Subject: tracked carrier for underwater silt work

We clean silt out of basins, culverts and intake channels. Divers do much of it by hand, and we want a tracked chassis that carries our pumps and jetting tools along the bottom. We also hire machines out, so we expect to take 120 a year. It should sit in the middle of the market: sound, but not a premium machine.

It must carry 300 kg on a 30 degree slope, and stay put there if the supply fails. It works down to 30 m, sealed to IP68, at about 2.9 km/h. The bottom is soft, so mean ground pressure should stay under 20 kPa with the full load. Many floors are stony, and some are dished, rising up to 15 degrees on each side. We want 40 mm clear under the belly when loaded.

It has to pass a 1 m gate. Keep it within 1350 mm long and 500 mm high without tools, and under 160 kg, because we launch it with a small davit. Crews need a flat top of at least 800 x 330 mm, and M6 fixing points at both ends. Divers work beside it, so the outer sides of the tracks need guarding.

Our surface cabinet stays as it is. It holds two 1.5 kW servo drives on 380 V three-phase, and a 24 V supply. Everything reaches the chassis through one tether, normally 50 m and at most 150 m. The tether ends in a 1 t shackle, and its pull must not reach the plug.

The machines stand outdoors in winter, down to -20 °C. Our own fitters must be able to change a track and open the electrics with ordinary workshop tools.

**Design reasoning**

**What the slope and the silt ask**

I estimate the chassis at 140 kg, so 440 kg moves with the full load. On 30 degrees gravity pulls 440 × 9.81 × 0.5 = 2160 N. On level ground each track carries the same figure, 2160 N.

**1. Track size**

Two tracks 150 wide with 880 between sprocket and idler give 4320 N / 0.264 m² = 16 kPa. Tracks 100 wide would give 25 kPa and miss the limit. The rubber track is bought: 32 links of 80, with steel cores.

**2. Motors that lie lengthwise**

- Each motor housing is about 280 long. Two in line across the machine need 560. A 1 m gate less two tracks leaves 700, so each side would have 70 for a reducer, its shaft and room to move.
- I turn the drive through a right angle instead, with a size 75 worm reducer at 25 to 1.
- A 9.5 N m motor gives 9.5 × 25 × 0.78 = 185 N m at the sprocket. The slope needs 1080 N × 0.127 m = 137 N m, or about 154 with an allowance for rolling drag.
- At 1500 rpm the sprocket turns at 60 rpm. With 800 mm a turn that is 2.9 km/h.
- A spring-applied brake of 8 N m holds 8 × 25 = 200 N m, before the worm's friction helps.

**3. Tracks that swing for a dished floor**

- Rigid track frames would ride a dished floor on their outer edges. Each track unit therefore swings about a lengthwise axis, from level to 18 degrees.
- The axis is the worm's own. The 250 mm motor flanges sit 254 apart and keep their 4 mm gap at every angle. With a pivot 40 lower, each flange would move in by 40 × sin 18° = 12 mm and they would collide.
- Each swing pin is 20 mm stainless, held in double shear between an 8 mm bulkhead and a pin plate.
- Two coil-over dampers hold each unit. At the stop they give 2 × 4950 N × 0.065 m = 640 N m. A soft bed asks about 2160 × 0.26 = 560 N m, so on a level bed the static load does not bottom them.

**4. Keeping 3 bar out**

- A dry reducer would put the full depth pressure on its output lip seals, in silt. I fill the reducer with oil, and a compensator keeps it 0.2 bar above the sea.
- The motor stays dry behind a face seal that runs in that oil. Its 4 mm aluminium barrel sees 0.3 × 128 / 8 = 4.8 MPa.
- The motor's plug is in the middle of its cap, on the swing axis, so the cable twists a little and is not dragged about.

**5. Stones in the track**

- Three sprung arms a side each carry a pair of 156 mm HDPE wheels astride the guide horns. The spring starts to give at about 300 N on the pair and reaches its stop near 900 N. The mean load is 4320 / 6 = 720 N.
- The idler sits on two die springs, preloaded to 2 × 140 × 17 = 4760 N. The drive's peak of 280 N m can put 2 × 2200 = 4400 N on it. The 360 N left must cover the track's own tension and the springs' tolerance, so whether hard driving moves it has to be measured. A caught stone gets 14 mm, at 8680 N.
- The springs are captive on screwed sleeves, so setting the sag leaves their preload alone.

**6. Carrying the track's pull round the sprocket**

- The shaft runs in a flange bearing with a water-lubricated polymer insert, 41 inboard of the sprocket. Bending at that journal is 8680 × 41 = 356 N m, or 86 MPa on 35 mm. The thinner steps on each side of it see about 90 MPa.
- The pull then steps out from the bearing plate to the side beam through a short tube with a 4 mm wall. The beam itself is 60 x 40 x 2, and welded caps keep its ends square.

**7. Deck and tool points**

- The deck is 1.5 mm embossed plate on 30 x 20 tube. With 1470 N spread evenly over the 630 between a stringer's braces, the stress is about 130 MPa. The same load on one point in the middle would double it.
- Four posts carry 16 M6 rivet nuts, facing forward and aft.
- The swing pins lie in line with the drives, so the front bulkhead stands ahead of the reducers, and the deck starts there. It therefore sits well forward on the tracks, which costs stability nose down.

**8. One tether, two motors**

- The tether's shackle pulls on a welded lug. Its plug goes into an acetal junction pot below.
- From the pot, one 12 mm hybrid cable runs to each motor. A small board fuses the 24 V and makes 5 V for the encoders.
- The brakes need 21.6 V to release. Their cores are 1.5 mm² in a 50 m tether, 4 mm² up to 100 m and 6 mm² up to 150 m.

**How it is made, at 120 a year**

This volume does not pay for casting or moulding tools, so nearly all the made pieces come from plate, tube and bar.

- Frames: S355 plate, laser cut (the deck is embossed on a punch), and sawn tube. They are MIG welded in jigs, reamed in line at the pivots and painted. Closed tubes have drain holes and are waxed inside.
- Pins, axles, shafts and sleeves: turned 316.
- Motor housings: turned 6061, hard anodised, clamped by four tie rods.
- Wheels, rollers and idlers: turned HDPE.
- Track guards: laser-cut 3 mm aluminium, slotted.
- Sprockets: laser-cut 10 mm wear plate.
- Bought: tracks, reducers, stators and rotors, brakes, encoders, dampers, die springs, bearings, seals, compensators, anodes and connectors.

**Order of assembly**

1. Weld, ream and paint the deck frame and both track frames. Wax the tubes and press in the bushes.
2. Build each motor from its flange aft, plug in the cap's leads, close it and pressure test it. Bolt on the reducer and fill it with oil.
3. Lower the drive into its tray. Fit shaft, bearing and sprocket.
4. Fit wheel arms, rollers, sleeves, springs and idler.
5. Pin the track units to the bulkheads and bolt in the dampers.
6. Draw the idler back, lever the track on, set the sag and lock the sleeves. Screw on the guards. A track change goes the same way, with the guard off.
7. Mount and wire the pot, then close its lid.

**Check against the brief**

| Target | Verdict |
|---|---|
| 1350 long, 1 m gate, 500 high | Met: 1228, or 1247 with the idler set right out; 927 at full swing; 449 with level tracks |
| 160 kg | Estimated 140; to be weighed. I aimed for 120 and missed that |
| 300 kg on 30 degrees | Drive and brake: met. Stability: only with the load's centre over the deck's middle or aft of it, and no more than 150 above it. Nose down it tips at about 30 degrees, so that case is missed: keep the drive end uphill. The deck must move 180 aft, to the tracks' middle, on a longer frame with stronger stringers for the longer span: that brings the whole's centre 300 / 440 × 180 = 123 aft. The track units' rear arms must be reshaped to reach it clear of the idlers. Grip on silt: to be tested |
| 2.9 km/h | Met |
| 30 m, IP68 | To be tested |
| 20 kPa | Met: 16 mean |
| Dished floor, 15 degrees | Range met: 18. At 15 degrees the dampers resist with 540 N m, so an empty chassis still rides on its outer edges, and a loaded one leans towards them. This stays open: the dampers' rate and preload have to be worked out again for dished and level beds together |
| 40 mm under the belly | About 45 on a hard floor, by estimate; with so little in hand, to be tested. Missed on a soft bed: about 22 above the tracks' lowest edges, less what they sink. At the bump stop, 2. For soft level beds the dampers need removable spacers that limit the swing; their length has to be worked out and tried. Even with no swing the foot screws are only 161 − 102 = 59 above the lugs' tips, so the tracks may sink 19 at most, which has to be tried on silt |
| Top 800 x 330, M6 points | Met: 880 x 366, but the front edge takes only 100 kg, a limit that stays open until the deck has moved aft |
| Guards | Missed at the lugs' tips and at the openings. Wheels, sprockets and the moving edge of the track are covered, but fingers can pass the 9 mm slots, with turning wheels 22 behind, and the 21 mm holes, with the sprocket's end bolt 37 behind. ISO 13857 asks 80 and 120. The slots must narrow to 6 and the holes to 10. A guard of 110 radius would end inside the track and leave that edge bare. This one has 143 against the edge's 141, reaches past it with the idler set right out, and stands 10 out from it. Underneath, the lugs stand 18 beyond the guard. That is its clearance on a hard floor, or about 12 on a dished one. Behind the idler as drawn, the guard reaches 605 against the lugs' 601, so it meets a wall first when the machine backs up. All this and the stiffness of the guard's ends have to be tried |
| Cabinet | 380 V: met. It must also give 2.2 A at 24 V, take the leak alarms, trip at 30 mA of earth leakage to protect the divers, and drive the motors and read BiSS-C encoders through up to 150 m of tether: to be confirmed |
| Tether and shackle | Met in layout. A full 1 t straight up would put about 290 MPa in a lug with a root 30 deep, and lifting gear is proved at twice its load. The root is therefore 45 deep, with the extra on top, clear of the pot: 2 × 290 / 1.5² = 258 MPa, against 355. The lug grips its tube from above, behind and below. Twist and shear from 2 t, 55 off the middle of that tube, would come to 172 + 88 = 260 MPa in a 2 mm wall, against 205 in shear, so the wall is 4: 102 + 47 = 149. The lug still needs a load test, and its welds have to be worked out |
| -20 °C | The idler has 0.25 play for about 0.2 of shrinkage; to be tested |
| Service by own fitters | Met in layout; to be tried |
| Middle price | Not costed; made and bought pieces have to be priced at 120 a year before release |

Weak spots: I estimate 315 MPa in the track frame at the recoil stop and 325 in the idler arms' necks, against 355, so both need a load test. The flange bearing sees about 12 kN at that stop, and its supplier must confirm it.

The model that follows does not yet have the moved deck, the guards' smaller openings or the damper spacers. All three hold up its release: the deck's move and the guards protect your divers and crew, and the spacers are for the 40 mm that you asked for under the belly. The lug's welds, the dampers' rate and preload, and the price hold it up too, until they are worked out.

design.py (build123d, millimetres) builds the pieces and their assembly, and ends with product, the parts list, where each made piece names the folder of its shop programs. Its other words: bodies: what moves as one, the first standing still; joins: how the copies of a body hold; joints: a tree, each at 0 in the pose drawn; stops: copies that meet at the end of a range; loops: pins that close a linkage; couples: gears, screws, belts and cables; rolls: how it runs on the floor; springs: their two ends; cables: drawn only; order: each copy with the way it comes from, and how far; show: about six seconds of the product at work; along: threaded on before the wire is fixed; carries: the load of its use; yearly: how many are made in a year; spec: the ratings, loads, sizes and flows of such a product; drives: what moves each axis; tools: tool points with their payload. Part 1 of 4:

FILE: design.py
"""Underwater tracked chassis: a deck on posts, and two sprung track units that swing about their motors' axes."""
import math

from build123d import *


# ---------------------------------------------------------------- layout
# The frame is drawn in x (aft), y, z. A track unit is drawn in x, o (outboard of its swing axis), h (above its sprocket axis).
NEAR, FAR = SIDES = (-1, 1)
CAMBER = 18  # of the track units as drawn, with the shocks on their bump stops
PIVOT_Y = 127
WORM_H = 75  # the worm, the motor and the swing axis lie this far above the sprocket axis
SPROCKET_X = -440
TRACK_O = 195  # middle of the track

# rubber track 150 x 80 x 32
TRACK_W, PITCH, LINKS, TEETH = 150, 80, 32, 10
BAND_IN, BAND_OUT, LUG_OUT = 120, 141, 161
LUG_CREST = [(-3, 67), (3, 67), (6, 53), (19, 44), (19, 33), (5, 33), (-4, 51)]  # along, across
LUG_FOOT = [(-14, 73), (14, 73), (17, 58), (30, 50), (30, 16), (-4, 16), (-15, 50)]
LUG_SUNK, SIPES = 4, (39, 48, 57)
HORN_GAP, HORN_W, HORN_L, HORN_H = 15, 18, 36, 26
TRACK_HOLE, BAND_EDGE, BAND_SEAM = (44, 24), 5, 1.2  # the sprocket's holes; the edges' radius, and the mould's seam on them
WHEELBASE = (LINKS - TEETH) / 2 * PITCH
IDLER_X = SPROCKET_X + WHEELBASE
PITCH_R = TEETH * PITCH / (2 * math.pi)
PIVOT_Z = (WORM_H + LUG_OUT) * math.cos(math.radians(CAMBER)) - (TRACK_O - LUG_CREST[0][1]) * math.sin(math.radians(CAMBER))

# ---------------------------------------------------------------- deck and posts
DECK_L, DECK_W, DECK_T, DECK_X = 880, 366, 1.5, -182
TREAD_PITCH, TREAD_L, TREAD_W, TREAD_H, TREAD_COUNT = 40, 22, 4, 1.2, (21, 8)
RIM = (30, 20, 1.5, 3)  # tube: width, height, wall, corner
RIM_Z = 375  # underside
POST = (30, 30, 2, 3)
POST_Y, POST_L, POST_CUT = 78, 223, 35
TOOL_HOLE, TOOL_FIRST, TOOL_PITCH, TOOL_COUNT = 9, 29, 52.5, 4  # for M6 rivet nuts
RIVET_NUT = (9.9, 0.6, 14.5, 6.5, 7.2)  # head, its height, length, thread, neck
BRACE = (20, 20, 1.5, 2)
BRACE_L, BRACE_ANGLE = 110, 30
VENT, DRAIN, DRAIN_END = 5, 8, 40  # every closed tube floods and drains, and is waxed inside through these holes after painting
STRINGER_L = DECK_L - 2 * RIM[0]
PLATE = 8  # bulkheads and all that carries a shock's bolt
BULKHEAD_X = DECK_L / 2 - POST[0]  # from the deck's middle to the outer face
BULKHEAD_Z, BULKHEAD_END, BULKHEAD_TOP = 143, 26, 24
CREST = [(62, 221), (32, 233), (31, 266)]  # y, z of the bulkhead's peak
WINDOW_W, WINDOW_H, WINDOW_Y, WINDOW_Z = 25, 50, 25, 195
CLEVIS, EYE_W = 28, 27.5  # between the two plates of a shock's eye, and the eye's bush
BRIDGE_W, BRIDGE_Z = 56, 225
INNER_EYE, OUTER_EYE = (21, 255), (63, 120)  # y, z on the bulkhead; o, h on the track unit
EYE_BOLT = 8
EDGE_STRIP = (1.5, 4)  # wall and leg of the rubber strip in the rear windows
PIN_PLATE_IN, PIN_PLATE_EYE, PIN_PLATE_WAIST = 50, 19, (156, 188)  # from the bulkhead's outer face; round the pins; z of the middle
TOW_Z, TOW_EYE = 295, (55, 19, 20)  # the tether's lug: from the middle of its tube, outside radius, hole
TOW_ROOT, TOW_TUBE = 45, (*POST[:2], 4, 6)  # the lug's depth behind its tube, and that tube: both for a proof pull of 2 t
ANODE, HULL_ANODE, ANODE_STUD = (50, 10), (70, 172), (6, 20, 7.5, 1)  # zinc disc; y, z; ISO 13918 PT: thread, length, flange, its height

# ---------------------------------------------------------------- track frame
WALL_O, WALL_T, WALL_TOP, WALL_END = 72, 5, 100, -338
LUG_LOW, EAR_R, UPRIGHT_X, UPRIGHT_W = 19, 12, -538, 44
UPRIGHT_TIP = 12  # its width at the wall's top, behind the pivot cheek
SHEET = 4  # tray, stays and wheel arms
FOOT_H = -92  # the reducer's foot
TRAY_IN, LIP_L, LIP_ANGLE, LIP_R, TRAY_RAIL_H = -58, 34, 55, 6, 30
TRAY_DRAIN = (140, 56, 10)  # lets the silt out from between the fins
SWING_PIN, SWING_HEAD, SWING_BOSS = 20, (28, 9), (34, 23, 32)  # boss: outside, bore, length
PULLER_NECK = (24, 1.6)  # under a swing pin's head
END_PLAY = 3.5  # each side of a swing boss: washers fill it at the front, and the rear floats to suit two welded frames
BEAM = (40, 60, 2, 4)
DRIVE_ARM = (*BEAM[:2], 4, 8)  # thick-walled: the track's pull crosses it sideways, from the bearing plate to the side beam
BEAM_H, BEAM_X = 55, (-302, 304)
BEAM_CAP, BEAM_CAP_SUNK = (2, 6, 16), 1.5  # thickness, coped corners, hole; room for its fillet weld inside the tube's end
CRADLE_TUBE_X, DRIVE_ARM_X, REAR_ARM_O = WALL_END - BEAM[0] / 2, (WALL_END - BEAM[0], BEAM_X[0] + BEAM[0]), 28
BEARING_O = TRACK_O - 1.5 * BEAM[0]  # face of the bearing plate
SHAFT_WAY, SOCKET_WAY, WALL_WINDOW = 46, 20, 100
FRONT_STAY, STAY_R, STAY_KNEE = (-278, 48), 13, (316, -62)  # x, h of its post; the rear stay's bend
WELD_NUT = (14, 6.5, 10.5, 0.9)  # DIN 929 M8: flats, height, hole, pilot

# ---------------------------------------------------------------- cover
COVER_O, COVER_T, COVER_R, COVER_CENTRES = 280, 3, 143, 902  # hides the track's edge wherever the idler is set, and stands 10 out from it
COVER_X = SPROCKET_X + COVER_CENTRES / 2
SLOT_W, SLOT_L, SLOT_PITCH, SLOT_COUNT, SLOT_SLANT = 9, 94, 34, 18, 15
RINGS, RING_HOLE = ((32, 38), (55, 56), (77, 68)), 21  # radius and angle of the arc slots
SCREW_PAIRS, SCREW_GAP = ((-342, -68), (-256, 74), (218, 74), (360, -68)), 24
COVER_SCREWS = [(x + k * SCREW_GAP / 2, h) for x, h in SCREW_PAIRS for k in (-1, 1)]

# ---------------------------------------------------------------- road wheels, roller and idler
WHEEL_X, WHEEL_PITCH, WHEEL_COUNT = -208, 225, 3
WHEEL_D, WHEEL_W, WHEEL_DISH, WHEEL_GAP = 156, 35, (132, 3), 56
RELIEF_D, WHEEL_RELIEF, IDLER_RELIEF = 40, (88, 5), (120, 6)  # lightening holes: their circle and count
WHEEL_H = WHEEL_D / 2 - BAND_IN
STATIONS = [WHEEL_X + k * WHEEL_PITCH for k in range(WHEEL_COUNT)]
AXLE, AXLE_END, WHEEL_BOSS = 20, 18, (30, 23, 52)
ARM_PIN, ARM_HEAD, ARM_BOSS = 16, (20, 3), (30, 18, 39)
ARM_W, ARM_WEB, ARM_SPAN, ARM_EYE, ARM_HUB, ARM_TRAVEL = 50, -26, (18, 57), 14, 22, 9
ARM_PIVOT = (-75, BEAM_H - BEAM[1] / 2 - ARM_BOSS[0] / 2 - WHEEL_H)  # from the axle
SPRING_X, POST_D, POST_END = 42, 18, 12
WHEEL_SPRING = dict(wire=4.5, outer=33.5, active_coils=7, free_length=101, fitted_length=BEAM_H - BEAM[1] / 2 - WHEEL_H - ARM_WEB)
ROLLERS, ROLLER_D, ROLLER_W, ROLLER_O = [x + WHEEL_PITCH / 2 for x in STATIONS[:-1]], 100, 25, 225
ROLLER_H = BAND_IN - ROLLER_D / 2
STUB_END, STUB_COLLAR = 16, 26
IDLER_RIM, IDLER_WEB, IDLER_HUB = 12, (180, 22), (56, 34, 32)  # the rim runs between the horns
IDLER_AXLE, IDLER_FLATS, IDLER_AXLE_L = 30, 20, 124
CROSS_TUBE, CROSS_AT, ARM_RING, ARM_NOSE = (28, 4), (286, 64), 20, 341  # outside and wall; x, h; the idler arms' eye and their aft face
IDLER_ARM_T, ARM_BACK = 10, (40, 26)  # their necks bear the ground's load and side thrust on the idler; radius of their backs, and h where it starts
TENSION_O, TENSION_STUD, STUD_SUNK = 47, (20, 55), 9  # each side of the track's middle, level with the idler's axle
SLEEVE_FLANGE, SLEEVE_JOURNAL, SPANNER_HOLES, SLEEVE_LOCK = 9, 16, (5, 3, 7), (5, 16)  # size, count and depth of a hook spanner's holes; a brass-tipped set screw in the fourth place
CUP_T, CUP_PILOT, SLIDE_BUSH, RECOIL = 4, 4, (18, 25), 14
SPRING_HOLE, SPRING_ROD, RECOIL_FITTED = 50, 25, 72  # ISO 10243 die spring 50 x 89, medium load, 140 N/mm: 2380 N as fitted, 4340 N and 35% at the stop

# ---------------------------------------------------------------- drive
RATIO, SPROCKET_TORQUE = 25, 185
CASE_L, CASE_TOP, CASE_W, RAIL_W = 182, 120, 112, 19  # worm reducer, size 75
FACE_O, RING_D, SIDE_PCD, FEET = 57, 156, 125, (120, 90)
FIN_PITCH, FIN_T, FIN_COUNT = 10, 3.5, 7
B5_D, B5_PCD, B5_SPIGOT, B5_T, B5_X, B5_RECESS = 250, 215, 180, 14, 128, 5  # IEC 60072 flange FF215
WORM_D, SLEEVE_D = 36, 45
SHAFT_D, SHAFT_MIDDLE, JOURNAL_D = 28, 32, 35
MOTOR_END, MOTOR_END_L, FLANGE_SPIGOT = 28, 60, 4  # IEC 60072 frame 100, which goes with FF215
KEYS = dict(reducer=(8, 7, 80), hub=(8, 7, 50), motor=(8, 7, 50), brake=(5, 5, 16))  # DIN 6885 A: width, height, length
KEY_DEPTH, HUB_DEPTH = {8: 4, 5: 3}, {8: 3.3, 5: 2.3}
FL_L, FL_W, FL_BOLTS, FL_FOOT, FL_HIGH, FL_INSERT = 160, 90, 130, 16, 34, 30  # two-bolt flange housing FL207, with a plain insert
HUB_O = BEARING_O + FL_HIGH + 4
HUB_D, HUB_L, HUB_FLANGE, HUB_PCD, HUB_BOLTS = 44, 56, (86, 8), 70, 6
SPROCKET_T, TOOTH_R, TOOTH_ROOT, TOOTH_TIP, SPOKES = 10, 136, 42, 20, (12, 48, 108)  # a spoke under each of the track's cores: width, from and to radius
END_WASHER = (44, 5)
SPACER_D = 18

# motor, measured aft from its flange face
MOTOR_X = SPROCKET_X + B5_X
FLANGE_T, FLANGE_RECESS, FLANGE_RELIEF, FLANGE_BOSS, FLANGE_CORD = 12, 130, (104, 16), 66, 188
BARREL_D, BORE_D, LAND_D, SPIGOT_L, SPIGOT_PLAY = 128, 120, 116, 12, 0.1
CORD, GROOVE_W, GROOVE_DEEP, STRETCH, CORD_RAMP = 2.5, 3.4, 2, 2, (2.5, 20)  # O-rings are bought 2 under their grooves; length and angle of a bore's lead-in
FRONT_BEARING, REAR_BEARING = (30, 55, 13, 28), (20, 47, 14, 128)  # 6006 and 6204: bore, outside, width, place
SEAL_HEAD, SEAL_SEAT, SEAL_FACE, SEAL_Z, SHOULDER_D = (57, 12.5), (48, 8), (33, 40), 17, 41  # mechanical seal: outside and length of each half; its face, and where that lies
STACK_Z, STACK_L, AIR_GAP_D, WINDING_D, WINDING_L, ROTOR_BORE, COLLAR_D = 47, 55, 70, 104, 15, 28, 35
SHIELD_Z, SHIELD_T, SHIELD_RELIEF, LEAD_HOLE, LEAD_R, LEAD_PITCH = 140, 6, (76, 14), 4, 54, 8
BRAKE_Z = SHIELD_Z + SHIELD_T + SPIGOT_L
BRAKE_D, BRAKE_L, BRAKE_PCD, BRAKE_BORE, BRAKE_HUB, BRAKE_FLANGE, BRAKE_AIR, BRAKE_DISC = 103, 49.8, 90, 14, (30, 20), 7, 0.2, 79
ENCODER_D, ENCODER_L, ENCODER_BORE, ENCODER_PCD, ENCODER_EAR, ENCODER_COLLAR = 44, 24, 12, 54, 2.5, 7
ENCODER_Z = BRAKE_Z + BRAKE_L + SHEET
CAP_Z, CAP_T, CAP_D, CAP_RECESS, PORT_R = 271, 10, 160, (106, 8), 34
TIE_PCD, TIE, TIE_L = 145, 6, 286
SHAFT_Z = (-MOTOR_END_L, 0)
COMPENSATOR, OIL_PORT_R, OUTER_PORT_R = (48, 120), 78, 105  # ports in the flange, inside and outside its O-ring
PROBE = (10, 8)
MOTOR_SOCKET, MOTOR_PLUG = (20, 12, 27, 8, 22, 16), (27, 22, 56)  # thread and its length, flats and their height, barrel and its length; sleeve, its length, overall
POWER_BLOCK, SIGNAL_BLOCK, BLOCK_H, BLOCK_EAR, BLOCK_X = (30.5, 12), (19, 12), 12, (8, 3), 31  # plug-in terminal blocks: length and width; height; screw ears; off the axis

# junction
POT_D, POT_BORE, POT_L, POT_FLOOR, POT_PCD, POT_Z, LID_T = 140, 114, 80, 12, 127, 205, 14
JUNCTION_PLATE, JUNCTION_WINDOW, GLAND_DOWN = (120, 140), (106, 32), 20  # height and width; the window and its flat top
EARTH_PIN, EARTH_PIN_UP, EARTH_CORD = (12, 3), 46, (9.5, 1.5, 9.6, 2.1)  # diameter, and how far it stands in the pot; O-ring, its groove and that groove's width
BOARD, BOARD_UP, BOARD_HOLES, STANDOFF = (46, 80, 1.6), 14, (38, 72), 8
PLUG_ROW, PLUG_Y, PLUG_Z = 12, 16, POT_FLOOR + STANDOFF + BOARD[2] + 6  # the board's four sockets, and their tops
CONNECTOR_THREAD, SOCKET_BACK, SOCKET_NUT = 24, 8, (30, 6)
HYBRID_D = 12  # the motor's cable

PLAY, BUSH_PLAY, PRESS, NIP, SEAT = 0.05, 0.15, 0.04, 0.1, 0.01  # off a shaft that slips in; off one that runs in a wet bush; on one that is pressed; on one in polymer; on a ball bearing's seat
IDLER_PLAY = 0.25  # off the idler's axle: the polymer hub shrinks onto its bushes in frost
LEAD_IN = 0.5
CLIPS = {14: (1, 13.4, 1.1, 2.1, 3.5), 16: (1, 15.2, 1.1, 2.2, 3.7), 20: (1.2, 19, 1.3, 2.6, 4), 30: (1.5, 28.6, 1.6, 3.5, 5)}  # DIN 471: thickness, groove, groove's width, ring, lug
E_CLIP = (1.3, 12, 1.35, 23, 10.2, 18)  # DIN 6799 12: thickness, groove, groove's width, outside, mouth, shaft
GLAND = (8, 1, 25, 27)  # M20 x 1.5: thread, sealing ring, flats, height
BUSH_FLANGE = {16: (24, 1), 20: (30, 1.5), 30: (42, 2)}
THREAD_PITCH = {3: 0.5, 4: 0.7, 5: 0.8, 6: 1, 8: 1.25, 10: 1.5, 20: 1.5}  # M20 is fine
THREAD_DEPTH = {"spring post": 13, "wheel axle": 17, "stud": 48, "stop": 28, "drive shaft": 23, "tie rod": 10.5, "brake": 12, "earth": 8, "board": 7, "pot": 16}
CLEAR = {3: 3.4, 4: 4.5, 5: 5.5, 6: 6.6, 8: 9, 10: 11, 12: 13.5}
HEXAGON = {6: (10, 4, 5.2, 7), 8: (13, 5.3, 6.8, 9.2), 10: (16, 6.4, 8.4, 11.4), 12: (18, 7.5, 10.8, 14.4)}  # flats, head, nut, lock nut

# ---------------------------------------------------------------- worked out
FRONT_X, REAR_X = DECK_X - BULKHEAD_X, DECK_X + BULKHEAD_X
BEAM_LOW, BEAM_TOP = BEAM_H - BEAM[1] / 2, BEAM_H + BEAM[1] / 2
BEAM_IN, BEAM_OUT = TRACK_O - BEAM[0] / 2, TRACK_O + BEAM[0] / 2
WALL_OUT = WALL_O + WALL_T
REAR_ARM_X = REAR_X - 2 * PLATE - CLEVIS  # its rear face
STAY_O = COVER_O - SHEET
SWING_BUSH_Z = PLATE + END_PLAY + BUSH_FLANGE[SWING_PIN][1]  # from the bulkhead's outer face to the boss
SWING_CLIP_Z = PIN_PLATE_IN + WALL_T + 0.3
ROLLER_CLIP_O = ROLLER_O + ROLLER_W + 3.4
AFT, FORE, OUT, IN, UP, DOWN = (1, 0, 0), (-1, 0, 0), (0, 1, 0), (0, -1, 0), (0, 0, 1), (0, 0, -1)
FROM_BASE = (Align.CENTER, Align.CENTER, Align.MIN)
CUT = Mode.SUBTRACT


def sin(angle):
    return math.sin(math.radians(angle))


def cos(angle):
    return math.cos(math.radians(angle))


def ring_of(diameter, count, first=0):
    return [(diameter / 2 * cos(first + 360 * k / count), diameter / 2 * sin(first + 360 * k / count)) for k in range(count)]


def corners(width, height, x=0):
    return [(x + i * width / 2, j * height / 2) for i in (-1, 1) for j in (-1, 1)]


def shock_length(camber):
    o, up = OUTER_EYE[0], OUTER_EYE[1] - WORM_H
    return math.dist(INNER_EYE, (PIVOT_Y + o * cos(camber) - up * sin(camber), PIVOT_Z + o * sin(camber) + up * cos(camber)))


SHOCK_L = shock_length(CAMBER)
SHOCK_STROKE = (0, shock_length(0) - SHOCK_L + 1)
SHOCK_SEAT, SHOCK_NUT, SHOCK_D, SHOCK_BODY = 20, 76, 42, 25  # from the inner eye; diameters
SIDE_BOLTS, FLANGE_BOLTS, TIE_RODS = ring_of(SIDE_PCD, 4, 45), ring_of(B5_PCD, 4, 45), ring_of(TIE_PCD, 4)
BRAKE_SCREWS, ENCODER_SCREWS, POT_SCREWS = ring_of(BRAKE_PCD, 3, 60), ring_of(ENCODER_PCD, 2, 90), ring_of(POT_PCD, 4, 45)
JACKING_HOLES = ring_of(POT_PCD, 2)
GLANDS = [(-GLAND_DOWN, k * WINDOW_Y) for k in SIDES]
BOARD_SCREWS = corners(*BOARD_HOLES, BOARD_UP)
POT_PROBE = (PROBE[0] / 2 + 1 - POT_BORE / 2, 0)  # at the lowest point


def block_screws(x, block):
    return [(x, k * (block[0] + BLOCK_EAR[0]) / 2) for k in SIDES]


MOTOR_BLOCK_SCREWS = block_screws(BLOCK_X, POWER_BLOCK) + block_screws(-BLOCK_X, SIGNAL_BLOCK)
LID_BLOCK_SCREWS = block_screws(BLOCK_X, POWER_BLOCK) + block_screws(-BLOCK_X, POWER_BLOCK)


# ---------------------------------------------------------------- features
def rod(d, z0, z1, mode=Mode.ADD):
    with Locations((0, 0, min(z0, z1))):
        Cylinder(d / 2, abs(z1 - z0), align=FROM_BASE, mode=mode)


def bore(d, z0, z1):
    rod(d, z0, z1, CUT)


def groove(d, z0, width, outside):
    with Locations((0, 0, z0)):
        add(Solid.make_cylinder(outside / 2 + 1, width) - Solid.make_cylinder(d / 2, width), mode=CUT)


def tapped(d, depth, z, way, spots=((0, 0),), beyond=3):
    """Blind tapped holes that enter at z and run up (1) or down (-1): the thread, some pitches of core hole beyond it, the drill's point."""
    core, drilled = (d - THREAD_PITCH[d]) / 2, depth + beyond * THREAD_PITCH[d]
    section = Face(Wire.make_polygon([(0, 0, 0), (d / 2, 0, 0), (d / 2, 0, way * depth), (core, 0, way * depth), (core, 0, way * drilled), (0, 0, way * (drilled + 0.6 * core))]))
    with Locations(*[(x, y, z) for x, y in spots]):
        add(Solid.revolve(section, 360, Axis.Z), mode=CUT)


def drilled(d, spots, z0, z1):
    with Locations(*spots):
        bore(d, z0, z1)


def lead_in(builder, *rims, size=LEAD_IN):
    """Chamfers the rims given as (diameter, z)."""
    circles = [e for e in builder.edges().filter_by(GeomType.CIRCLE) if abs(e.arc_center.X) + abs(e.arc_center.Y) < 1e-3]
    chamfer([e for e in circles if any(abs(2 * e.radius - d) + abs(e.arc_center.Z - z) < 1e-3 for d, z in rims)], size)


def cord_ramp(d, z, way):
    """Leads an O-ring into a bore that opens at z and runs up (1) or down (-1)."""
    length, angle = CORD_RAMP
    with Locations(Location((0, 0, z), (90 - 90 * way, 0, 0))):
        Cone(d / 2 + length * sin(angle) / cos(angle), d / 2, length, align=FROM_BASE, mode=CUT)


def keyseat(key, d, z):
    """A closed seat for a DIN 6885 key, on the +x side of a shaft."""
    with BuildSketch(Plane((d / 2 - KEY_DEPTH[key[0]], 0, z), UP, AFT)) as seat:
        SlotOverall(key[2], key[0])
    extrude(seat.sketch, amount=key[1], mode=CUT)


def keyway(key, d, z0, z1):
    with Locations((0, 0, z0)):
        Box(d / 2 + HUB_DEPTH[key[0]], key[0], z1 - z0, align=(Align.MIN, Align.CENTER, Align.MIN), mode=CUT)


def holes(d, spots):
    with Locations(*spots):
        Circle(d / 2, mode=CUT)


def outline(points, radius=0):
    """A polygon in the running sketch, its corners rounded."""
    face = Face(Wire.make_polygon(points))
    face = face if face.normal_at().Z > 0 else Face(Wire.make_polygon(points[::-1]))
    add(face.fillet_2d(radius, face.vertices()) if radius else face)


def belt_round(*circles):
    """The outline that a belt takes round circles (x, y, r), listed anticlockwise."""
    runs = []
    for (x0, y0, r0), (x1, y1, r1) in zip(circles, circles[1:] + circles[:1]):
        angle = math.degrees(math.atan2(y1 - y0, x1 - x0) - math.acos((r0 - r1) / math.hypot(x1 - x0, y1 - y0)))
        runs.append((angle, (x0 + r0 * cos(angle), y0 + r0 * sin(angle)), (x1 + r1 * cos(angle), y1 + r1 * sin(angle))))
    edges = []
    for (x, y, r), (came, _, start), (goes, end, stop) in zip(circles, runs[-1:] + runs[:-1], runs):
        middle = came + (goes - came) % 360 / 2
        edges += [Edge.make_three_point_arc(start, (x + r * cos(middle), y + r * sin(middle)), end), Edge.make_line(end, stop)]
    add(Face(Wire(edges)))


def tube(section, length, start=0, end=0, across=(), down=(), front=()):
    """Rectangular tube along z, mitred at its ends, with holes (d, z, offset) through both walls along x, and (d, z) through the -y or the +x wall."""
    w, h, wall, r = section
    with BuildPart() as part:
        with BuildSketch(Plane.XY.offset(-w)):
            RectangleRounded(w, h, r)
            RectangleRounded(w - 2 * wall, h - 2 * wall, r - wall, mode=CUT)
        extrude(amount=length + 2 * w)
        split(bisect_by=Plane((0, 0, 0), z_dir=(-sin(start), 0, cos(start))))
        split(bisect_by=Plane((0, 0, length), z_dir=(sin(end), 0, -cos(end))))
        for d, z, offset in across:
            with Locations(Location((0, offset, z), (0, 90, 0))):
                Cylinder(d / 2, w, mode=CUT)
        for d, z in down:
            with Locations(Location((0, -h / 2, z), (90, 0, 0))):
                Cylinder(d / 2, 3 * wall, mode=CUT)
        for d, z in front:
            with Locations(Location((w / 2, 0, z), (0, 90, 0))):
                Cylinder(d / 2, 3 * wall, mode=CUT)
    return part.part


def boss(sizes):
    """A steel sleeve that is welded in, then reamed H7 for two flanged bushes."""
    d, hole, length = sizes
    with BuildPart() as part:
        rod(d, 0, length)
        bore(hole, 0, length)
        lead_in(part, (d, 0), (d, length), (hole, 0), (hole, length))
    return part.part


def coil(spring):
    with BuildPart() as part:
        rod(spring["outer"], 0, spring["fitted_length"])
        bore(spring["outer"] - 2 * spring["wire"], 0, spring["fitted_length"])
    return part.part


# ---------------------------------------------------------------- frame
TREADS = [((i - (TREAD_COUNT[0] - 1) / 2) * TREAD_PITCH, (j - (TREAD_COUNT[1] - 1) / 2) * TREAD_PITCH, 45 if (i + j) % 2 else 135) for i in range(TREAD_COUNT[0]) for j in range(TREAD_COUNT[1])]


def make_deck_plate():
    # Tread plate; its ribs are embossed, not rolled
    with BuildPart() as rib:
        with BuildSketch():
            SlotOverall(TREAD_L + 2 * TREAD_H, TREAD_W + 2 * TREAD_H)
        extrude(amount=TREAD_H, taper=45)
    with BuildPart() as part:
        Box(DECK_L, DECK_W, DECK_T, align=FROM_BASE)
        with Locations(*[Location((x, y, DECK_T), (0, 0, turn)) for x, y, turn in TREADS]):
            add(rib.part)
        with Locations(*[Location((x, y, 0), (0, 0, turn)) for x, y, turn in TREADS]):
            add(rib.part, mode=CUT)
    return part.part


def rim_tube(length, mitre):
    return dict(section=RIM, length=length, start=mitre, end=-mitre, down=[(DRAIN, DRAIN_END), (DRAIN, length - DRAIN_END)])


def beam_tube(length, **more):
    return dict(section=BEAM, length=length, **more)


TOOL_HOLES = [TOOL_FIRST + k * TOOL_PITCH for k in range(TOOL_COUNT)]
TOW_L = 2 * POST_Y - POST[0]
TUBES = dict(
    deck_rail=rim_tube(DECK_L - RIM[0], -45),
    deck_end=rim_tube(DECK_W - RIM[0], -45),
    deck_stringer=rim_tube(STRINGER_L, 0),
    post=dict(section=POST, length=POST_L, end=-POST_CUT, front=[(TOOL_HOLE, z) for z in TOOL_HOLES]),
    tow_tube=dict(section=TOW_TUBE, length=TOW_L, down=[(DRAIN, TOW_L / 6), (DRAIN, 5 * TOW_L / 6)]),
    brace=dict(section=BRACE, length=BRACE_L, start=BRACE_ANGLE, end=BRACE_ANGLE - 90, across=[(VENT, BRACE_L / 3, 0)]),
    side_beam=beam_tube(BEAM_X[1] - BEAM_X[0], across=[*[(STUB_END, x - BEAM_X[0], ROLLER_H - BEAM_H) for x in ROLLERS], (CROSS_TUBE[0], CROSS_AT[0] - BEAM_X[0], CROSS_AT[1] - BEAM_H)]),
    drive_arm=dict(section=DRIVE_ARM, length=DRIVE_ARM_X[1] - DRIVE_ARM_X[0]),
    cradle_tube=beam_tube(BEARING_O - PLATE - WALL_OUT, across=[(VENT, (BEARING_O - PLATE - WALL_OUT) / 2, 0)]),
    rear_arm=beam_tube(BEAM_IN - REAR_ARM_O),
    stay_post=dict(section=POST, length=STAY_O - BEAM_OUT, across=[(VENT, (STAY_O - BEAM_OUT) / 2, 0)]))


def make_deck_rail():
    return tube(**TUBES["deck_rail"])


def make_deck_end():
    return tube(**TUBES["deck_end"])


def make_deck_stringer():
    # Carries the payload to the posts and braces
    return tube(**TUBES["deck_stringer"])


def make_post():
    return tube(**TUBES["post"])


def make_brace():
    return tube(**TUBES["brace"])


def make_bulkhead():
    """Its origin is midway between the swing axes; its ends stop the track units when they hang level."""
    end = PIVOT_Y + BULKHEAD_END
    half = [(end, BULKHEAD_Z - PIVOT_Z), (end, BULKHEAD_TOP), (POST_Y + POST[0] / 2, BULKHEAD_TOP), *[(y, z - PIVOT_Z) for y, z in CREST]]
    with BuildPart() as part:
        with BuildSketch():
            outline(half + [(-y, z) for y, z in half[::-1]], 4)
            with Locations(*[(k * WINDOW_Y, WINDOW_Z - PIVOT_Z) for k in SIDES]):
                RectangleRounded(WINDOW_W, WINDOW_H, 3, mode=CUT)
            holes(SWING_PIN, [(k * PIVOT_Y, 0) for k in SIDES])
            holes(EYE_BOLT + 0.3, [(k * INNER_EYE[0], INNER_EYE[1] - PIVOT_Z) for k in SIDES])
        extrude(amount=PLATE / 2, both=True)
    return part.part


def make_clevis_cheek():
    half = [(CREST[-1][0], z - INNER_EYE[1]) for z in (BRIDGE_Z - 4, CREST[-1][1])]
    with BuildPart() as part:
        with BuildSketch():
            outline(half + [(-y, z) for y, z in half[::-1]], 4)
            holes(EYE_BOLT + 0.3, [(k * INNER_EYE[0], 0) for k in SIDES])
        extrude(amount=PLATE / 2, both=True)
    return part.part


def make_clevis_bridge():
    with BuildPart() as part:
        with BuildSketch():
            Rectangle(CLEVIS, BRIDGE_W)
        extrude(amount=PLATE / 2, both=True)
    return part.part


def make_pin_plate():
    # Carries the swing pins' inner ends, so that they are in double shear
    (low, high), end = (z - PIVOT_Z for z in PIN_PLATE_WAIST), PIVOT_Y + PIN_PLATE_EYE
    half = [(POST_Y + POST[0], low), (end, -PIN_PLATE_EYE), (end, PIN_PLATE_EYE), (PIVOT_Y - PIN_PLATE_EYE, PIN_PLATE_EYE), (POST_Y, high)]
    with BuildPart() as part:
        with BuildSketch():
            outline(half + [(-y, z) for y, z in half[::-1]], 12)
            holes(E_CLIP[5], [(k * PIVOT_Y, 0) for k in SIDES])
        extrude(amount=WALL_T / 2, both=True)
    return part.part


def make_pin_plate_web():
    with BuildPart() as part:
        with BuildSketch():
            Rectangle(PIN_PLATE_IN - PLATE, PIN_PLATE_WAIST[1] - PIN_PLATE_WAIST[0])
        extrude(amount=PLATE / 2, both=True)
    return part.part


def make_swing_pin():
    """Pressed into the bulkhead so that it doesn't turn, borne by the pin plate, and kept by its head and an E-clip; a puller grips under the head."""
    (d, head), (neck, gap) = SWING_HEAD, PULLER_NECK
    length, end = SWING_CLIP_Z + E_CLIP[2] + 3, E_CLIP[5] - 0.03
    with BuildPart() as part:
        rod(d, -head, -gap)
        rod(neck, -gap, 0)
        rod(SWING_PIN + PRESS, 0, PLATE)
        rod(SWING_PIN - BUSH_PLAY, PLATE, PIN_PLATE_IN - 1)
        rod(end, PLATE, length)
        lead_in(part, (d, -head), (end, length), size=0.8)
        lead_in(part, (SWING_PIN - BUSH_PLAY, PIN_PLATE_IN - 1))
        groove(E_CLIP[1], SWING_CLIP_Z, E_CLIP[2], SWING_PIN)
    return part.part


def make_tow_tube():
    return tube(**TUBES["tow_tube"])


def make_tether_lug():
    """About the middle of its tube. It takes the tether's 1 t shackle above the junction pot, and clear of the deck for a straight lift."""
    (reach, r, hole), half = TOW_EYE, POST[0] / 2
    with BuildPart() as part:
        with BuildSketch():
            outline([(-half, -half - 10), (half - 3, -half - 10), (half + 5, -half), (reach, -half), (reach, half), (half + 5, TOW_ROOT - half), (-half, TOW_ROOT - half), (-half, half), (half, half), (half, -half), (-half, -half)], 1.5)
            with Locations((reach, 0)):
                Circle(r)
                Circle(hole / 2, mode=CUT)
        extrude(amount=PLATE / 2, both=True)
    return part.part


# ---------------------------------------------------------------- track frame
def make_side_wall():
    """About the sprocket axis."""
    front, knee, end = FRONT_X + PLATE - SPROCKET_X, UPRIGHT_X - SPROCKET_X, WALL_END - SPROCKET_X
    with BuildPart() as part:
        with BuildSketch():
            outline([(front, WALL_TOP), (front, LUG_LOW), (knee, -16), (knee, FOOT_H), (end, FOOT_H), (end, WALL_TOP)])
            Circle(WALL_WINDOW / 2, mode=CUT)
            holes(CLEAR[8], SIDE_BOLTS)
        extrude(amount=WALL_T / 2, both=True)
    return part.part


def make_lug_plate():
    """About the swing axis: the ear takes the shock, the inner edge is the droop stop."""
    o, up = OUTER_EYE[0], OUTER_EYE[1] - WORM_H
    with BuildPart() as part:
        with BuildSketch():
            outline([(BULKHEAD_END, LUG_LOW - WORM_H), (WALL_OUT, LUG_LOW - WORM_H), (WALL_OUT, up + 2), (o + 6, up + EAR_R), (o - 6, up + EAR_R), (o - EAR_R, up + 4), (o - EAR_R - 2, 22), (38, 18), (BULKHEAD_END, -30)], 3)
            holes(EYE_BOLT + 0.3, [(o, up)])
        extrude(amount=PLATE / 2, both=True)
    return part.part


def make_pivot_cheek():
    """About the swing axis: carries the swing boss and the ear's second plate."""
    o, up, low = OUTER_EYE[0], OUTER_EYE[1] - WORM_H, BEAM_LOW + 4 - WORM_H
    with BuildPart() as part:
        with BuildSketch():
            outline([(-12, -26), (24, low), (WALL_O, low), (WALL_O, up - 17), (WALL_OUT, up - 9), (WALL_OUT, up + 2), (o + 6, up + EAR_R), (o - 6, up + EAR_R), (o - EAR_R, up + 4), (o - EAR_R - 2, 25), (-12, 25), (-26, 11), (-26, -12)], 3)
            holes(SWING_BOSS[0] + 0.3, [(0, 0)])
            holes(EYE_BOLT + 0.3, [(o, up)])
        extrude(amount=PLATE / 2, both=True)
    return part.part


def make_swing_boss():
    return boss(SWING_BOSS)


BOSS_WEB = (WALL_O - SWING_BOSS[0] / 2, PLATE + CLEVIS - SWING_BUSH_Z)


def make_boss_web():
    # Ties the swing boss to the wall, against the shock's thrust
    with BuildPart() as part:
        with BuildSketch():
            Rectangle(*BOSS_WEB)
        extrude(amount=WALL_T / 2, both=True)
    return part.part


def make_upright():
    """Stiffens the side wall in front of the reducer, up to its top, so that the shock doesn't twist it."""
    half, knee, top = UPRIGHT_W / 2, LUG_LOW + 10 - FOOT_H, WALL_TOP - FOOT_H
    with BuildPart() as part:
        with BuildSketch():
            outline([(-half, 0), (half, 0), (half, top), (half - UPRIGHT_TIP, top), (-half, knee)])
        extrude(amount=SHEET / 2, both=True)
    return part.part


TRAY_FRONT, TRAY_END = UPRIGHT_X - SPROCKET_X, WALL_END - SPROCKET_X
FOOT_BOLTS = corners(*FEET)


def make_far_tray():
    """About the middle of the reducer's foot; the lip is a skid."""
    inner, outer = [(TRAY_FRONT - r * sin(LIP_ANGLE), LIP_R - r * cos(LIP_ANGLE)) for r in (LIP_R, LIP_R + SHEET)]
    tips = [(x - LIP_L * cos(LIP_ANGLE), z + LIP_L * sin(LIP_ANGLE)) for x, z in (inner, outer)]
    with BuildPart() as part:
        with BuildSketch(Plane.XZ.offset(-TRAY_IN)):
            with BuildLine():
                Polyline((TRAY_FRONT, -SHEET), (TRAY_END, -SHEET), (TRAY_END, 0), (TRAY_FRONT, 0))
                RadiusArc((TRAY_FRONT, 0), inner, LIP_R)
                Polyline(inner, *tips, outer)
                RadiusArc((TRAY_FRONT, -SHEET), outer, LIP_R + SHEET)
            make_face()
        extrude(amount=TRAY_IN - WALL_OUT)
        drilled(CLEAR[10], FOOT_BOLTS, -SHEET, 0)
        with BuildSketch():
            RectangleRounded(*TRAY_DRAIN)
        extrude(amount=-SHEET, mode=CUT)
    return part.part


def make_near_tray():
    with BuildPart() as part:
        add(make_far_tray())
        mirror(about=Plane.XZ, mode=Mode.REPLACE)
    return part.part


def make_tray_rail():
    """About the sprocket axis; stiffens the tray's inner edge."""
    low, knee = FOOT_H - SHEET / 2, TRAY_FRONT - 5
    with BuildPart() as part:
        with BuildSketch():
            outline([(knee, low), (TRAY_END, low), (TRAY_END, low + TRAY_RAIL_H), (knee - TRAY_RAIL_H * cos(LIP_ANGLE) / sin(LIP_ANGLE), low + TRAY_RAIL_H)], 1.5)
            Circle(RING_D / 2 + 2, mode=CUT)
        extrude(amount=SHEET / 2, both=True)
    return part.part


def make_reducer_spacer():
    with BuildPart() as part:
        rod(SPACER_D, 0, WALL_O - FACE_O)
        bore(CLEAR[8], 0, WALL_O - FACE_O)
        lead_in(part, (SPACER_D, 0), (SPACER_D, WALL_O - FACE_O))
    return part.part


def make_cradle_tube():
    return tube(**TUBES["cradle_tube"])


BEARING_BOLTS = ring_of(FL_BOLTS, 2)


def make_bearing_plate():
    """About the sprocket axis; takes an FL207 flange housing. A socket wrench reaches the side bolt behind it through its gusset."""
    knee = TRAY_END - BEAM[0]
    with BuildPart() as part:
        with BuildSketch():
            belt_round((-FL_BOLTS / 2, 0, 15), (0, 0, FL_W / 2 - 5))
            outline([(0, 5 - FL_W / 2), (TRAY_END, -12), (TRAY_END, BEAM_TOP), (knee, BEAM_TOP), (0, FL_W / 2 - 5)], 3)
            Circle(SHAFT_WAY / 2, mode=CUT)
            holes(CLEAR[12], BEARING_BOLTS)
            holes(SOCKET_WAY, SIDE_BOLTS[:1])
        extrude(amount=PLATE / 2, both=True)
    return part.part


def make_drive_arm():
    return tube(**TUBES["drive_arm"])


def make_side_beam():
    return tube(**TUBES["side_beam"])


def make_beam_cap():
    """Welded into each end of the side beam, it keeps the thin tube square under torque. The beam floods and drains past its corners, and is waxed through its hole."""
    (t, cope, hole), (w, h, wall, _) = BEAM_CAP, BEAM
    with BuildPart() as part:
        with BuildSketch() as plate:
            Rectangle(w - 2 * wall - 0.3, h - 2 * wall - 0.3)
            chamfer(plate.vertices(), cope)
            Circle(hole / 2, mode=CUT)
        extrude(amount=t)
    return part.part


def make_rear_arm():
    return tube(**TUBES["rear_arm"])


def make_rear_web():
    # Ties the rear lug plate to its cheek
    with BuildPart() as part:
        with BuildSketch():
            Rectangle(CLEVIS + PLATE, WALL_TOP - BEAM_LOW - 4)
        extrude(amount=WALL_T / 2, both=True)
    return part.part


def make_arm_boss():
    return boss(ARM_BOSS)


POST_END_L = ARM_PIVOT[1] - ARM_WEB + SHEET  # from the arm's pivot down to the post's end
POST_TOUCH = SPRING_X - ARM_PIVOT[0] + math.sqrt(POST_D ** 2 - (POST_END + 1) ** 2) / 2
POST_SHOULDER = (ARM_PIVOT[1] - ARM_WEB - POST_TOUCH * sin(ARM_TRAVEL)) / cos(ARM_TRAVEL) + ARM_BOSS[0] / 2
POST_LENGTH = POST_END_L + ARM_BOSS[0] / 2


def make_spring_post():
    """Guides a wheel spring. Its shoulder is the bump stop, the washer on its end the rebound stop."""
    with BuildPart() as part:
        rod(POST_D, 0, POST_SHOULDER)
        rod(POST_END, 0, POST_LENGTH)
        lead_in(part, (POST_D, 0), (POST_END, POST_LENGTH))
        tapped(6, THREAD_DEPTH["spring post"], POST_LENGTH, -1)
    return part.part


def make_roller_stub():
    """From the side beam's outer face."""
    seat, clip = ROLLER_O - BEAM_OUT - 0.2, ROLLER_CLIP_O - BEAM_OUT
    with BuildPart() as part:
        rod(STUB_END - PLAY, -BEAM[0], 0)
        rod(STUB_COLLAR, 0, seat)
        rod(AXLE - BUSH_PLAY, 0, clip + 4)
        lead_in(part, (STUB_END - PLAY, -BEAM[0]), (AXLE - BUSH_PLAY, clip + 4), (STUB_COLLAR, seat))
        groove(CLIPS[AXLE][1], clip, CLIPS[AXLE][2], AXLE)
    return part.part


CROSS_O = TRACK_O - TENSION_O - PLATE  # the cross tube's inboard end


def make_cross_tube():
    """Goes through the side beam; carries the two idler arms and the rear stay."""
    d, wall = CROSS_TUBE
    return ring(d - 2 * wall, d, STAY_O - CROSS_O)


def make_idler_arm():
    """About the cross tube. It reaches round the last road wheel, at full bump, to a notch for the tension stud."""
    nose, low, stud = ARM_NOSE - CROSS_AT[0], -CROSS_AT[1], TENSION_STUD[0]
    (x, h), (back, back_h) = ARM_PIVOT, ARM_BACK
    wheel = (STATIONS[-1] + x * (1 - cos(ARM_TRAVEL)) + h * sin(ARM_TRAVEL) - CROSS_AT[0], WHEEL_H + h * (1 - cos(ARM_TRAVEL)) - x * sin(ARM_TRAVEL) + low)
    with BuildPart() as part:
        with BuildSketch():
            belt_round((0, 0, ARM_RING), (10, low + 20, 6), (nose - 20, low - stud + 4, 4), (nose - 4, low - stud + 4, 4), (nose - back, low + back_h, back))
            with Locations(wheel):
                Circle(WHEEL_D / 2 + 3, mode=CUT)
            with Locations((nose, low)):
                Rectangle(2 * STUD_SUNK, stud, mode=CUT)
            Circle(CROSS_TUBE[0] / 2 + 0.15, mode=CUT)
        extrude(amount=IDLER_ARM_T / 2, both=True)
    return part.part


def make_stay_post():
    return tube(**TUBES["stay_post"])


def from_post(post, spots):
    return [(x - post[0], h - post[1]) for x, h in spots]


def make_front_stay():
    """Holds the cover by two pairs of weld nuts; about its post."""
    low, low_aft, high, high_aft = screws = from_post(FRONT_STAY, COVER_SCREWS[:4])
    with BuildPart() as part:
        with BuildSketch():
            belt_round((*low, STAY_R), (*low_aft, STAY_R), (0, 0, POST[0] - 6))
            belt_round((*high_aft, STAY_R), (*high, STAY_R), (0, 0, POST[0] - 7))
            holes(WELD_NUT[2], screws)
        extrude(amount=SHEET / 2, both=True)
    return part.part


def make_rear_stay():
    """About the cross tube. It bends round the outboard tension sleeve, and leaves that open to the spanner."""
    *screws, knee = from_post(CROSS_AT, COVER_SCREWS[4:] + [STAY_KNEE])
    with BuildPart() as part:
        with BuildSketch():
            belt_round((*screws[0], STAY_R), (0, 0, ARM_RING))
            belt_round((0, 0, ARM_RING + 1), (*knee, STAY_R + 3))
            belt_round((*knee, STAY_R + 2), (*screws[-1], STAY_R))
            holes(WELD_NUT[2], screws)
        extrude(amount=SHEET / 2, both=True)
    return part.part


def make_cover():
    with BuildPart() as part:
        with BuildSketch():
            SlotCenterToCenter(COVER_CENTRES, 2 * COVER_R)
            with GridLocations(SLOT_PITCH, 0, SLOT_COUNT, 1):
                SlotOverall(SLOT_L, SLOT_W, rotation=90 - SLOT_SLANT, mode=CUT)
            with GridLocations(COVER_CENTRES, 0, 2, 1):
                Circle(RING_HOLE / 2, mode=CUT)
                for radius, angle in RINGS:
                    with PolarLocations(0, 4):
                        SlotArc(Edge.make_circle(radius, start_angle=-angle / 2, end_angle=angle / 2), SLOT_W, mode=CUT)
            holes(CLEAR[8], [(x - COVER_X, h) for x, h in COVER_SCREWS])
        extrude(amount=COVER_T / 2, both=True)
    return part.part


# ---------------------------------------------------------------- running gear
ARM_SLOT = (SPRING_X - 5, POST_END + 13, POST_END + 1)  # middle, length, width


def make_arm_plate():
    """About the axle. Two of them, a boss and a spring seat are welded to a wheel arm."""
    low = ARM_WEB - SHEET
    with BuildPart() as part:
        with BuildSketch():
            belt_round((*ARM_PIVOT, ARM_EYE), (0, low + ARM_HUB, ARM_HUB), (ARM_SPAN[1] - 2, low + 6, 6), (0, 0, ARM_HUB))
            Circle(WHEEL_BOSS[0] / 2 + 0.15, mode=CUT)
            holes(ARM_PIN, [ARM_PIVOT])
        extrude(amount=SHEET / 2, both=True)
    return part.part


def make_spring_seat():
    """The spring post runs through its slot."""
    with BuildPart() as part:
        with BuildSketch():
            with Locations((sum(ARM_SPAN) / 2, 0)):
                Rectangle(ARM_SPAN[1] - ARM_SPAN[0], ARM_W - 2 * SHEET)
            with Locations((ARM_SLOT[0], 0)):
                SlotOverall(*ARM_SLOT[1:], mode=CUT)
        extrude(amount=SHEET / 2, both=True)
    return part.part


def make_wheel_boss():
    return boss(WHEEL_BOSS)


CLIP_Z = ARM_W / 2 + 0.6


def make_arm_pin():
    """Carries a wheel arm, pressed into its inboard plate. Its head and a circlip keep it."""
    (d, head), seat, end = ARM_HEAD, -ARM_W / 2, CLIP_Z + 3
    with BuildPart() as part:
        rod(d, seat - head, seat)
        rod(ARM_PIN + PRESS, seat, seat + SHEET)
        rod(ARM_PIN - BUSH_PLAY, seat, end)
        lead_in(part, (d, seat - head), (ARM_PIN - BUSH_PLAY, end))
        groove(CLIPS[ARM_PIN][1], CLIP_Z, CLIPS[ARM_PIN][2], ARM_PIN)
    return part.part


WHEEL_WEB = WHEEL_W - WHEEL_DISH[1]


def make_wheel_axle():
    end = WHEEL_GAP / 2 + WHEEL_WEB - 0.3
    with BuildPart() as part:
        rod(AXLE - BUSH_PLAY, -WHEEL_GAP / 2, WHEEL_GAP / 2)
        rod(AXLE_END + NIP, -end, end)
        lead_in(part, (AXLE_END + NIP, -end), (AXLE_END + NIP, end))
        for way in SIDES:
            tapped(8, THREAD_DEPTH["wheel axle"], way * end, -way)
    return part.part


def make_road_wheel():
    """Pressed on its axle, between the shoulder and a washer."""
    with BuildPart() as part:
        rod(WHEEL_D, 0, WHEEL_W)
        bore(WHEEL_DISH[0], WHEEL_WEB, WHEEL_W)
        bore(AXLE_END, 0, WHEEL_W)
        lead_in(part, (WHEEL_D, 0), (WHEEL_D, WHEEL_W), (WHEEL_DISH[0], WHEEL_W), size=1.5)
        lead_in(part, (AXLE_END, 0), size=0.3)
        drilled(RELIEF_D, ring_of(*WHEEL_RELIEF), 0, WHEEL_W)
    return part.part


def make_wheel_spring():
    return coil(WHEEL_SPRING)


def make_top_roller():
    with BuildPart() as part:
        rod(ROLLER_D, 0, ROLLER_W)
        bore(AXLE + 0.15, 0, ROLLER_W)
        lead_in(part, (ROLLER_D, 0), (ROLLER_D, ROLLER_W), size=1.5)
        lead_in(part, (AXLE + 0.15, 0), (AXLE + 0.15, ROLLER_W))
    return part.part


RECOIL_X = (IDLER_X - IDLER_FLATS / 2 - CUP_T - RECOIL_FITTED, IDLER_X - IDLER_FLATS / 2 - CUP_T)  # the springs' two ends
SLEEVE_X = RECOIL_X[0] - SLEEVE_FLANGE
SLEEVE_STOP, SLEEVE_L = RECOIL_X[1] - CUP_PILOT - RECOIL - SLEEVE_X, IDLER_X + IDLER_FLATS / 2 - SLEEVE_X
IDLER_CLIP_O = IDLER_HUB[2] / 2 + BUSH_FLANGE[IDLER_AXLE][1] + 0.3
FLATS_O = TENSION_O - SPRING_HOLE / 2 - 0.5


def make_tension_sleeve():
    """Screws along its stud to set the track's sag. It seats a recoil spring, guides the idler's axle, and its shoulder stops the recoil."""
    flange, journal, (hole, count, depth) = SPRING_HOLE, SLEEVE_JOURNAL - BUSH_PLAY, SPANNER_HOLES
    with BuildPart() as part:
        rod(flange, 0, SLEEVE_FLANGE)
        rod(SPRING_ROD, 0, SLEEVE_STOP)
        rod(journal, 0, SLEEVE_L)
        lead_in(part, (flange, 0), (SPRING_ROD, SLEEVE_STOP), (journal, SLEEVE_L))
        tapped(TENSION_STUD[0], THREAD_DEPTH["stud"], 0, 1)
        tapped(8, THREAD_DEPTH["stop"], SLEEVE_L, -1)
        with Locations(Location((0, 0, SLEEVE_FLANGE / 2), (0, 90, 0))):
            bore(SLEEVE_LOCK[0], 0, flange / 2)  # M5
        with PolarLocations(flange / 2, count, 90, 90 * count), Locations(Location((0, 0, SLEEVE_FLANGE / 2), (0, -90, 0))):
            bore(hole, 0, depth)
            with Locations((0, 0, depth)):
                Cone(hole / 2, 0, 0.3 * hole, align=FROM_BASE, mode=CUT)
    return part.part

def make_spring_cup():
    """Seats a recoil spring on the idler's axle; the slide bush centres it."""
    with BuildPart() as part:
        rod(SPRING_HOLE, -CUP_T, 0)
        rod(SPRING_ROD, 0, CUP_PILOT)
        bore(SLIDE_BUSH[0], -CUP_T, CUP_PILOT)
        lead_in(part, (SPRING_HOLE, -CUP_T), (SLIDE_BUSH[0], -CUP_T), (SPRING_ROD, CUP_PILOT))
    return part.part


def make_recoil_spring():
    return ring(SPRING_ROD + 1, SPRING_HOLE - 1, RECOIL_FITTED)


def make_idler():
    (d, hole, width), (web, web_w) = IDLER_HUB, IDLER_WEB
    rim = 2 * BAND_IN
    with BuildPart() as part:
        rod(rim, -IDLER_RIM / 2, IDLER_RIM / 2)
        rod(web, -web_w / 2, web_w / 2)
        rod(d, -width / 2, width / 2)
        bore(hole, -width / 2, width / 2)
        lead_in(part, *[(rim, way * IDLER_RIM / 2) for way in SIDES], size=1.5)
        lead_in(part, *[(web, way * web_w / 2) for way in SIDES], size=4)
        lead_in(part, *[(size, way * width / 2) for size in (d, hole) for way in SIDES])
        drilled(RELIEF_D, ring_of(*IDLER_RELIEF), -width / 2, width / 2)
    return part.part


def make_idler_axle():
    """Its flatted ends are bushed across, and slide on the two tension sleeves."""
    d, end = IDLER_AXLE - IDLER_PLAY, IDLER_AXLE_L / 2
    _, seat, width, _, _ = CLIPS[IDLER_AXLE]
    with BuildPart() as part:
        rod(d, -end, end)
        lead_in(part, (d, -end), (d, end))
        for way in SIDES:
            groove(seat, way * (IDLER_CLIP_O + width / 2) - width / 2, width, d)
            with Locations(*[(k * (IDLER_FLATS + d) / 2, 0, way * (FLATS_O + end) / 2) for k in SIDES]):
                Box(d, d, end - FLATS_O, mode=CUT)
            with Locations(Location((0, 0, way * TENSION_O), (0, 90, 0))):
                bore(SLIDE_BUSH[0], -d, d)
    return part.part


def make_track():
    """Endless rubber track with steel cores and cords: Z lugs outside, guide horns inside, sprocket holes down the middle."""
    def station(links):
        run, straight, half = links % (LINKS / 2) * PITCH, WHEELBASE, 180 * (links >= LINKS / 2)
        turn = math.degrees(max(run - straight, 0) / PITCH_R)
        return Rot(0, half, 0) * Pos(min(run, straight) - straight / 2, 0, 0) * Rot(0, turn, 0)

    with BuildPart() as lug:
        for z, points in ((BAND_OUT - LUG_SUNK, LUG_FOOT), (LUG_OUT, LUG_CREST)):
            with BuildSketch(Plane.XY.offset(z)):
                Polygon(*[(-along, -across) for along, across in points], align=None)
        loft(ruled=True)
        with Locations(*[(0, -across, LUG_OUT) for across in SIPES]):
            Box(PITCH, 2.5, 5, mode=CUT)
    with BuildPart() as horn:
        with BuildSketch(Plane.XZ.offset(HORN_GAP / 2)):
            with Locations((0, BAND_IN + 2)):
                Trapezoid(HORN_L, HORN_H + 2, 68, rotation=180, align=(Align.CENTER, Align.MIN))
        extrude(amount=HORN_W)
    with BuildPart() as part:
        with BuildSketch(Plane.XZ):
            SlotCenterToCenter(WHEELBASE, 2 * BAND_OUT)
            SlotCenterToCenter(WHEELBASE, 2 * BAND_IN, mode=CUT)
        extrude(amount=TRACK_W / 2, both=True)
        fillet(part.faces().filter_by(Plane.XZ).edges(), BAND_EDGE)
        for way in SIDES:
            with BuildSketch(Plane.XZ.offset(way * TRACK_W / 2)):
                SlotCenterToCenter(WHEELBASE, BAND_IN + BAND_OUT + BAND_SEAM)
                SlotCenterToCenter(WHEELBASE, BAND_IN + BAND_OUT - BAND_SEAM, mode=CUT)
            extrude(amount=-way * BAND_SEAM / 2, mode=CUT)
        with Locations(*[station(k + 0.5) * Pos(0, 0, PITCH_R) for k in range(LINKS)]):
            Box(*TRACK_HOLE, 2 * HORN_H, mode=CUT)
        with Locations(*[station(k) * Rot(0, 0, turn) for k in range(LINKS) for turn in (0, 180)]):
            add([lug.part, horn.part])
    return part.part


# ---------------------------------------------------------------- sprocket and its shaft, measured outboard from the worm's plane
HUB_KEY_O = HUB_O + HUB_L / 2 - 1
HUB_FLANGE_Z = TRACK_O + SPROCKET_T / 2 - HUB_O
SPROCKET_BOLTS = ring_of(HUB_PCD, HUB_BOLTS, 30)
DRIVE_SHAFT_Z = (1 - FACE_O, HUB_O + HUB_L - 1)


def make_drive_shaft():
    first, last = DRIVE_SHAFT_Z
    with BuildPart() as part:
        rod(SHAFT_D - 0.02, first, last)
        rod(SHAFT_MIDDLE, FACE_O, HUB_O)
        rod(JOURNAL_D - BUSH_PLAY, BEARING_O - 4, HUB_O)
        lead_in(part, (SHAFT_D - 0.02, first), (SHAFT_D - 0.02, last), (JOURNAL_D - BUSH_PLAY, HUB_O))
        tapped(10, THREAD_DEPTH["drive shaft"], first, 1)
        tapped(10, THREAD_DEPTH["drive shaft"], last, -1)
        keyseat(KEYS["reducer"], SHAFT_D, 0)
        keyseat(KEYS["hub"], SHAFT_D, HUB_KEY_O)
    return part.part


def make_sprocket_hub():
    d, t = HUB_FLANGE
    with BuildPart() as part:
        rod(HUB_D - PLAY, 0, HUB_L)
        rod(d, HUB_FLANGE_Z, HUB_FLANGE_Z + t)
        bore(SHAFT_D, 0, HUB_L)
        lead_in(part, *[(size, z) for size in (HUB_D - PLAY, SHAFT_D) for z in (0, HUB_L)], (d, HUB_FLANGE_Z), (d, HUB_FLANGE_Z + t))
        keyway(KEYS["hub"], SHAFT_D, 0, HUB_L)
        drilled(8, SPROCKET_BOLTS, HUB_FLANGE_Z, HUB_FLANGE_Z + t)  # M8
    return part.part


def make_sprocket():
    """Ten teeth for the track's holes; the track's steel cores lie on the root circle between them."""
    root, (spoke, hub, rim) = math.sqrt(BAND_IN ** 2 - TOOTH_ROOT ** 2 / 4), SPOKES
    with BuildSketch() as windows:
        Circle(rim)
        Circle(hub, mode=CUT)
        with PolarLocations(rim / 2, TEETH, 180 / TEETH):
            Rectangle(rim + spoke, spoke, mode=CUT)
        fillet(windows.vertices(), 6)
    with BuildPart() as part:
        with BuildSketch() as disc:
            Circle(BAND_IN)
            with PolarLocations(0, TEETH):
                Polygon((root, -TOOTH_ROOT / 2), (TOOTH_R, -TOOTH_TIP / 2), (TOOTH_R, TOOTH_TIP / 2), (root, TOOTH_ROOT / 2), align=None)
            fillet(disc.vertices(), 7)
            add(windows.sketch, mode=CUT)
            Circle(HUB_D / 2 + 0.1, mode=CUT)
            holes(CLEAR[8], SPROCKET_BOLTS)
        extrude(amount=SPROCKET_T)
    return part.part


def make_end_washer():
    with BuildPart() as part:
        with BuildSketch():
            Circle(END_WASHER[0] / 2)
            Circle(CLEAR[10] / 2, mode=CUT)
        extrude(amount=END_WASHER[1])
    return part.part


# ---------------------------------------------------------------- worm reducer, about its output; x aft, z up
WORM_BEARINGS = ((25, 52, -78, -62), (40, 68, 60, 79))  # 30205 and 32008: bore, outside, from, to
OUTPUT_BEARING = (SLEEVE_D, 75, 30, 46)  # 6009
OUTPUT_SEAL = (SLEEVE_D - 1, 10)  # its lips as they are when free, and its width
WHEEL_RIM = 2 * WORM_H - WORM_D - 1
ALONG_WORM, ALONG_OUTPUT = Location((0, 0, WORM_H), (0, 90, 0)), Location((0, 0, 0), (-90, 0, 0))
